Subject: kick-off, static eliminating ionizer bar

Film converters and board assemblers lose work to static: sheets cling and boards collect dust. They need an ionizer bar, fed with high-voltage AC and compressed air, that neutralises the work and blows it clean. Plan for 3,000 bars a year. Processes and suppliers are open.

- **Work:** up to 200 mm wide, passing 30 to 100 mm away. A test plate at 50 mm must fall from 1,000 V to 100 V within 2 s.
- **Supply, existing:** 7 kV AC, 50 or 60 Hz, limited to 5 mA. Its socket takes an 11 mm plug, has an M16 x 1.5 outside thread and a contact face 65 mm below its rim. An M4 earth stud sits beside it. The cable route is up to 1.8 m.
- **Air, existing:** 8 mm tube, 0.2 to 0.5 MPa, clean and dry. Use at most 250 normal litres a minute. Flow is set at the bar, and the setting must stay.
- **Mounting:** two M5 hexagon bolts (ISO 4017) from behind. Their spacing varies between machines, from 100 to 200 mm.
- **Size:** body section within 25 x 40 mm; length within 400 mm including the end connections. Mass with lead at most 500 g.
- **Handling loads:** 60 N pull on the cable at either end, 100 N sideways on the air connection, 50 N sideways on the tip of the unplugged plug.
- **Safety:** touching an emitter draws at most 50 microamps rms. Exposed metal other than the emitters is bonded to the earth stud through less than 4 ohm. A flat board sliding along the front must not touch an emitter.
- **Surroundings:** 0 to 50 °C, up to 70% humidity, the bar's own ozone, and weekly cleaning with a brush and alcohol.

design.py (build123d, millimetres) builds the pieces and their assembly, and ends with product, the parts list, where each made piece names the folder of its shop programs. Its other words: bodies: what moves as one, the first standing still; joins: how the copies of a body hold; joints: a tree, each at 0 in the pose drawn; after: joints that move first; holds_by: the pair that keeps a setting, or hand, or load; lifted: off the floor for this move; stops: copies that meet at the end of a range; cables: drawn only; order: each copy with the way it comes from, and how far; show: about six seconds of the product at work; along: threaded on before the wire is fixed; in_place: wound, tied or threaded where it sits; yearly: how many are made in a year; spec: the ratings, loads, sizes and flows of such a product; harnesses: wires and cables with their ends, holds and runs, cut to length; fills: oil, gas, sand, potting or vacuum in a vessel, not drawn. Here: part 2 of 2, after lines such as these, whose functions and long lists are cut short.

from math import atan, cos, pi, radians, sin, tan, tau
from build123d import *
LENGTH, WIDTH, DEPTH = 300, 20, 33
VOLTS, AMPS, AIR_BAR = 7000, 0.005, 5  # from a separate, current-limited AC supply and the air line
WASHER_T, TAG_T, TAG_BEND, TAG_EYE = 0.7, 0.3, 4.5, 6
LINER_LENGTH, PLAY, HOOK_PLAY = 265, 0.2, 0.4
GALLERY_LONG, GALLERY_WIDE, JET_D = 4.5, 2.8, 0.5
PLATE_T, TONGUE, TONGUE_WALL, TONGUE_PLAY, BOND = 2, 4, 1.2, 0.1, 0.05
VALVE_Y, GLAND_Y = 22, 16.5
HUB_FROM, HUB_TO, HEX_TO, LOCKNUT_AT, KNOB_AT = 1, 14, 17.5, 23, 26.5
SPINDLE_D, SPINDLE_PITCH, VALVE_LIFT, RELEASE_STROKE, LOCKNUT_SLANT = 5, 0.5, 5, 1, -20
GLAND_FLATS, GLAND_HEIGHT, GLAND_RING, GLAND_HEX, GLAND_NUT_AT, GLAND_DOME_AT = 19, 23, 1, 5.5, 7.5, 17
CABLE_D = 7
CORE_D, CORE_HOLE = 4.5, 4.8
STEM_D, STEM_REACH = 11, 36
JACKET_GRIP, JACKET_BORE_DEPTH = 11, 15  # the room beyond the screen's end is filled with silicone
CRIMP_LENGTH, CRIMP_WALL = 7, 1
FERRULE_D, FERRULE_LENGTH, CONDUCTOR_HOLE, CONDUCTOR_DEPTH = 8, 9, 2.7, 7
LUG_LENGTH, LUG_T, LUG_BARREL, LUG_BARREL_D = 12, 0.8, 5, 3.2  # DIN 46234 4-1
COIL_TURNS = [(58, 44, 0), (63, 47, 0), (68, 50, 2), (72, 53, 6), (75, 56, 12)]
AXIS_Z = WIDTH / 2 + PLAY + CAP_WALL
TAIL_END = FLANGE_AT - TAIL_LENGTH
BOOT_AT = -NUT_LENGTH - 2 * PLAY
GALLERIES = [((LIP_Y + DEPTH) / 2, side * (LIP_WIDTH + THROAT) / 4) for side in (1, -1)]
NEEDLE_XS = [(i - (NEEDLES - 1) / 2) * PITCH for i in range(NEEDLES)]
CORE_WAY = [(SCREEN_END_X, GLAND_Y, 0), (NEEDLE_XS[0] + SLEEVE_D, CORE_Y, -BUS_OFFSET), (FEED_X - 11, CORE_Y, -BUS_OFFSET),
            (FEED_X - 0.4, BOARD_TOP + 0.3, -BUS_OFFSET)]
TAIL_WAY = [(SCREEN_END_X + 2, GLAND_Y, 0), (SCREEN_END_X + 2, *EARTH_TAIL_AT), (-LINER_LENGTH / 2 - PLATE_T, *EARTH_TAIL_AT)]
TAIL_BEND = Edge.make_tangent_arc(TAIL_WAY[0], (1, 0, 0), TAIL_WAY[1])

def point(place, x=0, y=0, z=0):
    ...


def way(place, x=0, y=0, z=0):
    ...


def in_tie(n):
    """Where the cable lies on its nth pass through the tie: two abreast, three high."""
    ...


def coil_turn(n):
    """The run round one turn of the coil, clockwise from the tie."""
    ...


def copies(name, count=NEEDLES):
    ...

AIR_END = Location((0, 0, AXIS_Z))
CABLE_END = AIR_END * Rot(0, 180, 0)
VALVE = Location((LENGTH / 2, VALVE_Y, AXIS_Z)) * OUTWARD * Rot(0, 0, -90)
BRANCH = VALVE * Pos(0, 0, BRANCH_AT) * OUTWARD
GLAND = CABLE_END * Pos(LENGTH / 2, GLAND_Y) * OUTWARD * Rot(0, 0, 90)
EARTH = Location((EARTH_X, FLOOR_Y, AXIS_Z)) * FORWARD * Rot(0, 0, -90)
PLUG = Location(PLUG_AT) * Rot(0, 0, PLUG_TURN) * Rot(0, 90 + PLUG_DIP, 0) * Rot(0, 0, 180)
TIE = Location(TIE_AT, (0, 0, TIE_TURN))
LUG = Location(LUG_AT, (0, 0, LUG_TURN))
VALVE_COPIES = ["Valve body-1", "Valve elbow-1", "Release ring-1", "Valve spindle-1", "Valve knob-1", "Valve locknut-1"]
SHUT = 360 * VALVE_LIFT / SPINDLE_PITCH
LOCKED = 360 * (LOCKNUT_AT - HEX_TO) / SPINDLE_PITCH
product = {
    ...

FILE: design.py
    "stops": [
        {"joint": "throttle", "at": 0, "between": ["Valve spindle-1", "Valve body-1"]},
        {"joint": "throttle", "at": SHUT, "between": ["Valve spindle-1", "Valve body-1"]},
        {"joint": "lock", "at": 0, "between": ["Valve locknut-1", "Valve knob-1"]},
        {"joint": "lock", "at": LOCKED, "between": ["Valve locknut-1", "Valve body-1"]},
        {"joint": "release", "at": RELEASE_STROKE, "between": ["Release ring-1", "Valve elbow-1"]},
    ],
    "order": [
        {"put": ["Housing-1"]},
        {"put": ["Toothed washer-1"], "from": [0, 1, 0], "travel": 30},
        {"put": ["Earth tag-1"], "from": [0, 1, 0], "travel": 30},
        {"put": ["Earth screw-1"], "from": [0, 1, 0], "travel": 30},
        {"group": "inlet", "steps": [{"put": ["Manifold-1"]}, {"put": ["Air port-1"], "from": [1, 0, 0], "travel": 10}]},
        # The needles are crimped before the sleeves are soldered, and the lead is soldered to the bare board.
        # The cartridge is potted, and tried for leaks and at high voltage, before it goes into the housing.
        {"group": "cartridge", "steps": [
            {"put": copies("Sleeve")},
            {"put": copies("Needle"), "from": [0, 1, 0], "travel": 10},
            {"put": ["Bus board-1"], "from": [0, -1, 0], "travel": 10},
            {"put": ["Liner-1"], "from": [1, 0, 0], "travel": LENGTH},
            {"put": copies("Collar"), "from": [0, 1, 0], "travel": 15},
            {"put": ["End plug-1"], "from": [-1, 0, 0], "travel": 10},
            {"put": ["@inlet"], "from": [1, 0, 0], "travel": 10},
            {"put": ["Potting-1"], "in_place": "poured"}]},
        {"put": ["@cartridge"], "from": [1, 0, 0], "travel": LENGTH},
        {"put": ["Air cap-1"], "from": [1, 0, 0], "travel": 25},
        {"put": ["Bond strap-1"], "from": [1, 0, 0], "travel": 20},
        {"put": ["Cap screw-3", "Cap screw-4"], "from": [1, 0, 0], "travel": 20},
        # Cap and gland are threaded on the cable beforehand, and the gland's nut is tightened last
        {"put": ["Cable cap-1"], "from": [-1, 0, 0], "travel": 25},
        {"put": ["Cap screw-1", "Cap screw-2"], "from": [-1, 0, 0], "travel": 20},
        {"put": ["Gland washer-1", "Gland body-1", "Gland seal-1", "Gland nut-1"], "from": [-1, 0, 0], "travel": 15},
        {"put": VALVE_COPIES, "from": [1, 0, 0], "travel": 15},
        {"group": "plug", "steps": [  # built on the cable's end, with boot, ring and nut threaded on first
            {"put": ["Plug stem-1"]},
            {"put": ["Plug nut-1"], "from": way(PLUG, z=-1), "travel": 30},
            {"put": ["Ferrule-1"], "from": way(PLUG, z=1), "travel": 15},
            {"put": ["Set screw-1"], "from": way(PLUG, x=1), "travel": 10},
            {"put": ["Contact spring-1"], "from": way(PLUG, z=1), "travel": 10},
            {"put": ["Crimp ring-1"], "from": way(PLUG, z=-1), "travel": 15},
            {"put": ["Shrink boot-1"], "from": way(PLUG, z=-1), "travel": 15}]},
        {"put": ["@plug"], "from": [0, 0, 1], "travel": 30},
        {"put": ["Earth lug-1"], "from": [0, 0, 1], "travel": 30},
        {"put": ["Twist tie-1"], "in_place": "tied"},
    ],
    # One screened cable, whose jacket runs unbroken from the resin into the plug; the earth lead is soldered to its braid
    # through a window at the splice. Its bared core and the tail of its braid stand here as lengths of their own
    "harnesses": [{
        "name": "High-voltage lead", "after": "Bus board-1",
        "ends": {
            "bus": {"board": "Bus board-1", "ref": "J1", "out": [-1, 0.4, 0]},
            "tag": {"on": "Earth tag-1", "by": "solder", "at": point(EARTH, TAG_BEND + TAG_T + 0.5, 0, WASHER_T + TAG_EYE), "out": [0, 1, 0],
                    "after": "@cartridge"},
            "strip": {"by": "strip", "at": point(AIR_END, *CORE_WAY[0]), "along": [1, 0, 0]},
            "splice": {"by": "splice", "at": [-35, 172.5, 10], "along": [1, 0.22, 0.1]},
            "plug strip": {"by": "strip", "at": point(PLUG, z=TAIL_END + JACKET_GRIP), "along": way(PLUG, z=1)},
            "tip": {"on": "Ferrule-1", "by": "ferrule", "at": point(PLUG, z=STEM_REACH - FERRULE_LENGTH), "out": way(PLUG, z=-1),
                    "after": "@plug"},
            "lug": {"on": "Earth lug-1", "drawn": "Earth lug-1", "by": "solder", "at": point(LUG, LUG_LENGTH, 0, LUG_BARREL_D / 2),
                    "out": way(LUG, x=1), "after": "Earth lug-1"}},
        "holds": {
            "dam": {"by": "End plug-1", "at": point(CABLE_END, LINER_LENGTH / 2 + PLATE_T / 2, GLAND_Y), "along": [1, 0, 0],
                    "after": "End plug-1"},
            "gland": {"by": "Gland seal-1", "at": point(GLAND, z=GLAND_DOME_AT), "along": [-1, 0, 0], "after": "Gland seal-1"},
            **{f"tie {n}": {"by": "Twist tie-1", "at": list(in_tie(n)), "along": way(TIE, x=1), "after": "Twist tie-1"}
               for n in range(len(COIL_TURNS) + 1)},
            "shrink": {"at": [-54, 167, 9], "along": [1, 0.35, 0]},
            "crimp": {"by": "Plug stem-1", "at": point(PLUG, z=BOOT_AT - CRIMP_LENGTH / 2), "along": way(PLUG, z=1), "after": "@plug"}},
        "runs": [
            ["strip", 62.5, *[point(AIR_END, *p) for p in CORE_WAY[1:3]], "bus"],
            {"via": ["strip", 28, *[point(AIR_END, *TAIL_BEND @ (i / 6)) for i in range(7)], point(AIR_END, *TAIL_WAY[2]), "tag"], "dressed": True},
            ["gland", 33.5, "dam", 3, "strip"],
            ["gland", 149, [-188, 22, 10], [-192, 42, 11], [-171, 69, 13], [-139, 93, 10], "tie 0"],
            *[coil_turn(n) for n in range(len(COIL_TURNS))],
            [f"tie {len(COIL_TURNS)}", 93, "shrink"],
            {"via": ["shrink", 20, "splice", 38, "crimp"], "cover": "shrink"}, ["crimp", 6.9, "plug strip", 37, "tip"],
            {"via": ["splice", 76, [-22, 166, 8], [-12, 160, 11], [-6, 163, 19], [-5, 172, 21], [-5, 180, 14], [-8, 187, 4], "lug"],
             "dressed": True}],
        "wires": [["PE", "tag.1", "strip.2", "AWG22 green-yellow", AMPS], ["PE", "splice.2", "lug.1", "0.75 mm2 yellow", AMPS]],
        "cables": [
            *[{"kind": "1x0.5 screened high-voltage cable, PVC jacket", "d": CABLE_D, "from": start, "to": end,
               "cores": [["HV", "1", "1", "black", AMPS], ["PE", "2", "2", "screen", AMPS]]}
              for start, end in (("strip", "splice"), ("splice", "plug strip"))],
            *[{"kind": "1x0.5 silicone high-voltage core", "d": CORE_D, "from": start, "to": end, "cores": [["HV", "1", "1", "black", AMPS]]}
              for start, end in (("bus", "strip"), ("plug strip", "tip"))]],
    }],
    "fills": [{"in": "Plug stem-1", "of": "silicone potting", "litres": 0.0002}],  # round the core and over the screen's cut end
    "spec": {
        # The separate supply holds the fuse and the current limit; the watts are with every needle earthed.
        "volts": VOLTS, "watts": 2.5, "bar": AIR_BAR, "grams": 417, "range_c": [0, 50], "celsius": [0, 50], "meets": ["dry air", "ozone"],
        "wetted": ["Valve body-1", "Valve elbow-1", "Valve spindle-1", "Air port-1", "Manifold-1", "Liner-1", "End plug-1"],
        "mates": [["Air port-1", "G1/8"], ["Cable cap-1", "M16x1.5"], ["Plug nut-1", "M16x1.5", point(PLUG), way(PLUG, z=1)],
                  ["Release ring-1", "push-in port for 8 mm tube"], ["Housing-1", "T-slot for hexagon heads 8 across flats"]],
        "flows": [{"of": "air", "bar": AIR_BAR, "in": point(BRANCH, z=12), "out": [NEEDLE_XS[0], DEPTH - 0.5, AXIS_Z + z],
                   "open": {"throttle": 0}, "shut": {"throttle": SHUT}, "bore": JET_D} for y, z in GALLERIES],
        "loads": [{"in": "Liner-1", "bar": AIR_BAR}, {"in": "Manifold-1", "bar": AIR_BAR}, {"on": "Gland body-1", "newtons": 60, "way": [-1, 0, 0]},
                  {"on": "Valve body-1", "newtons": 100, "way": [0, -1, 0], "at": point(VALVE, z=HEX_TO)}],
    },
    "show": [
        {"move": {"swivel": 60}, "seconds": 1},
        {"move": {"release": RELEASE_STROKE}, "seconds": 0.4},
        {"move": {"release": 0}, "seconds": 0.4},
        {"move": {"throttle": SHUT, "coupling": 360}, "seconds": 2},
        {"move": {"throttle": SHUT / 2}, "seconds": 1.2},
        {"move": {"lock": LOCKED - SHUT / 2}, "seconds": 1.2},
    ],
}
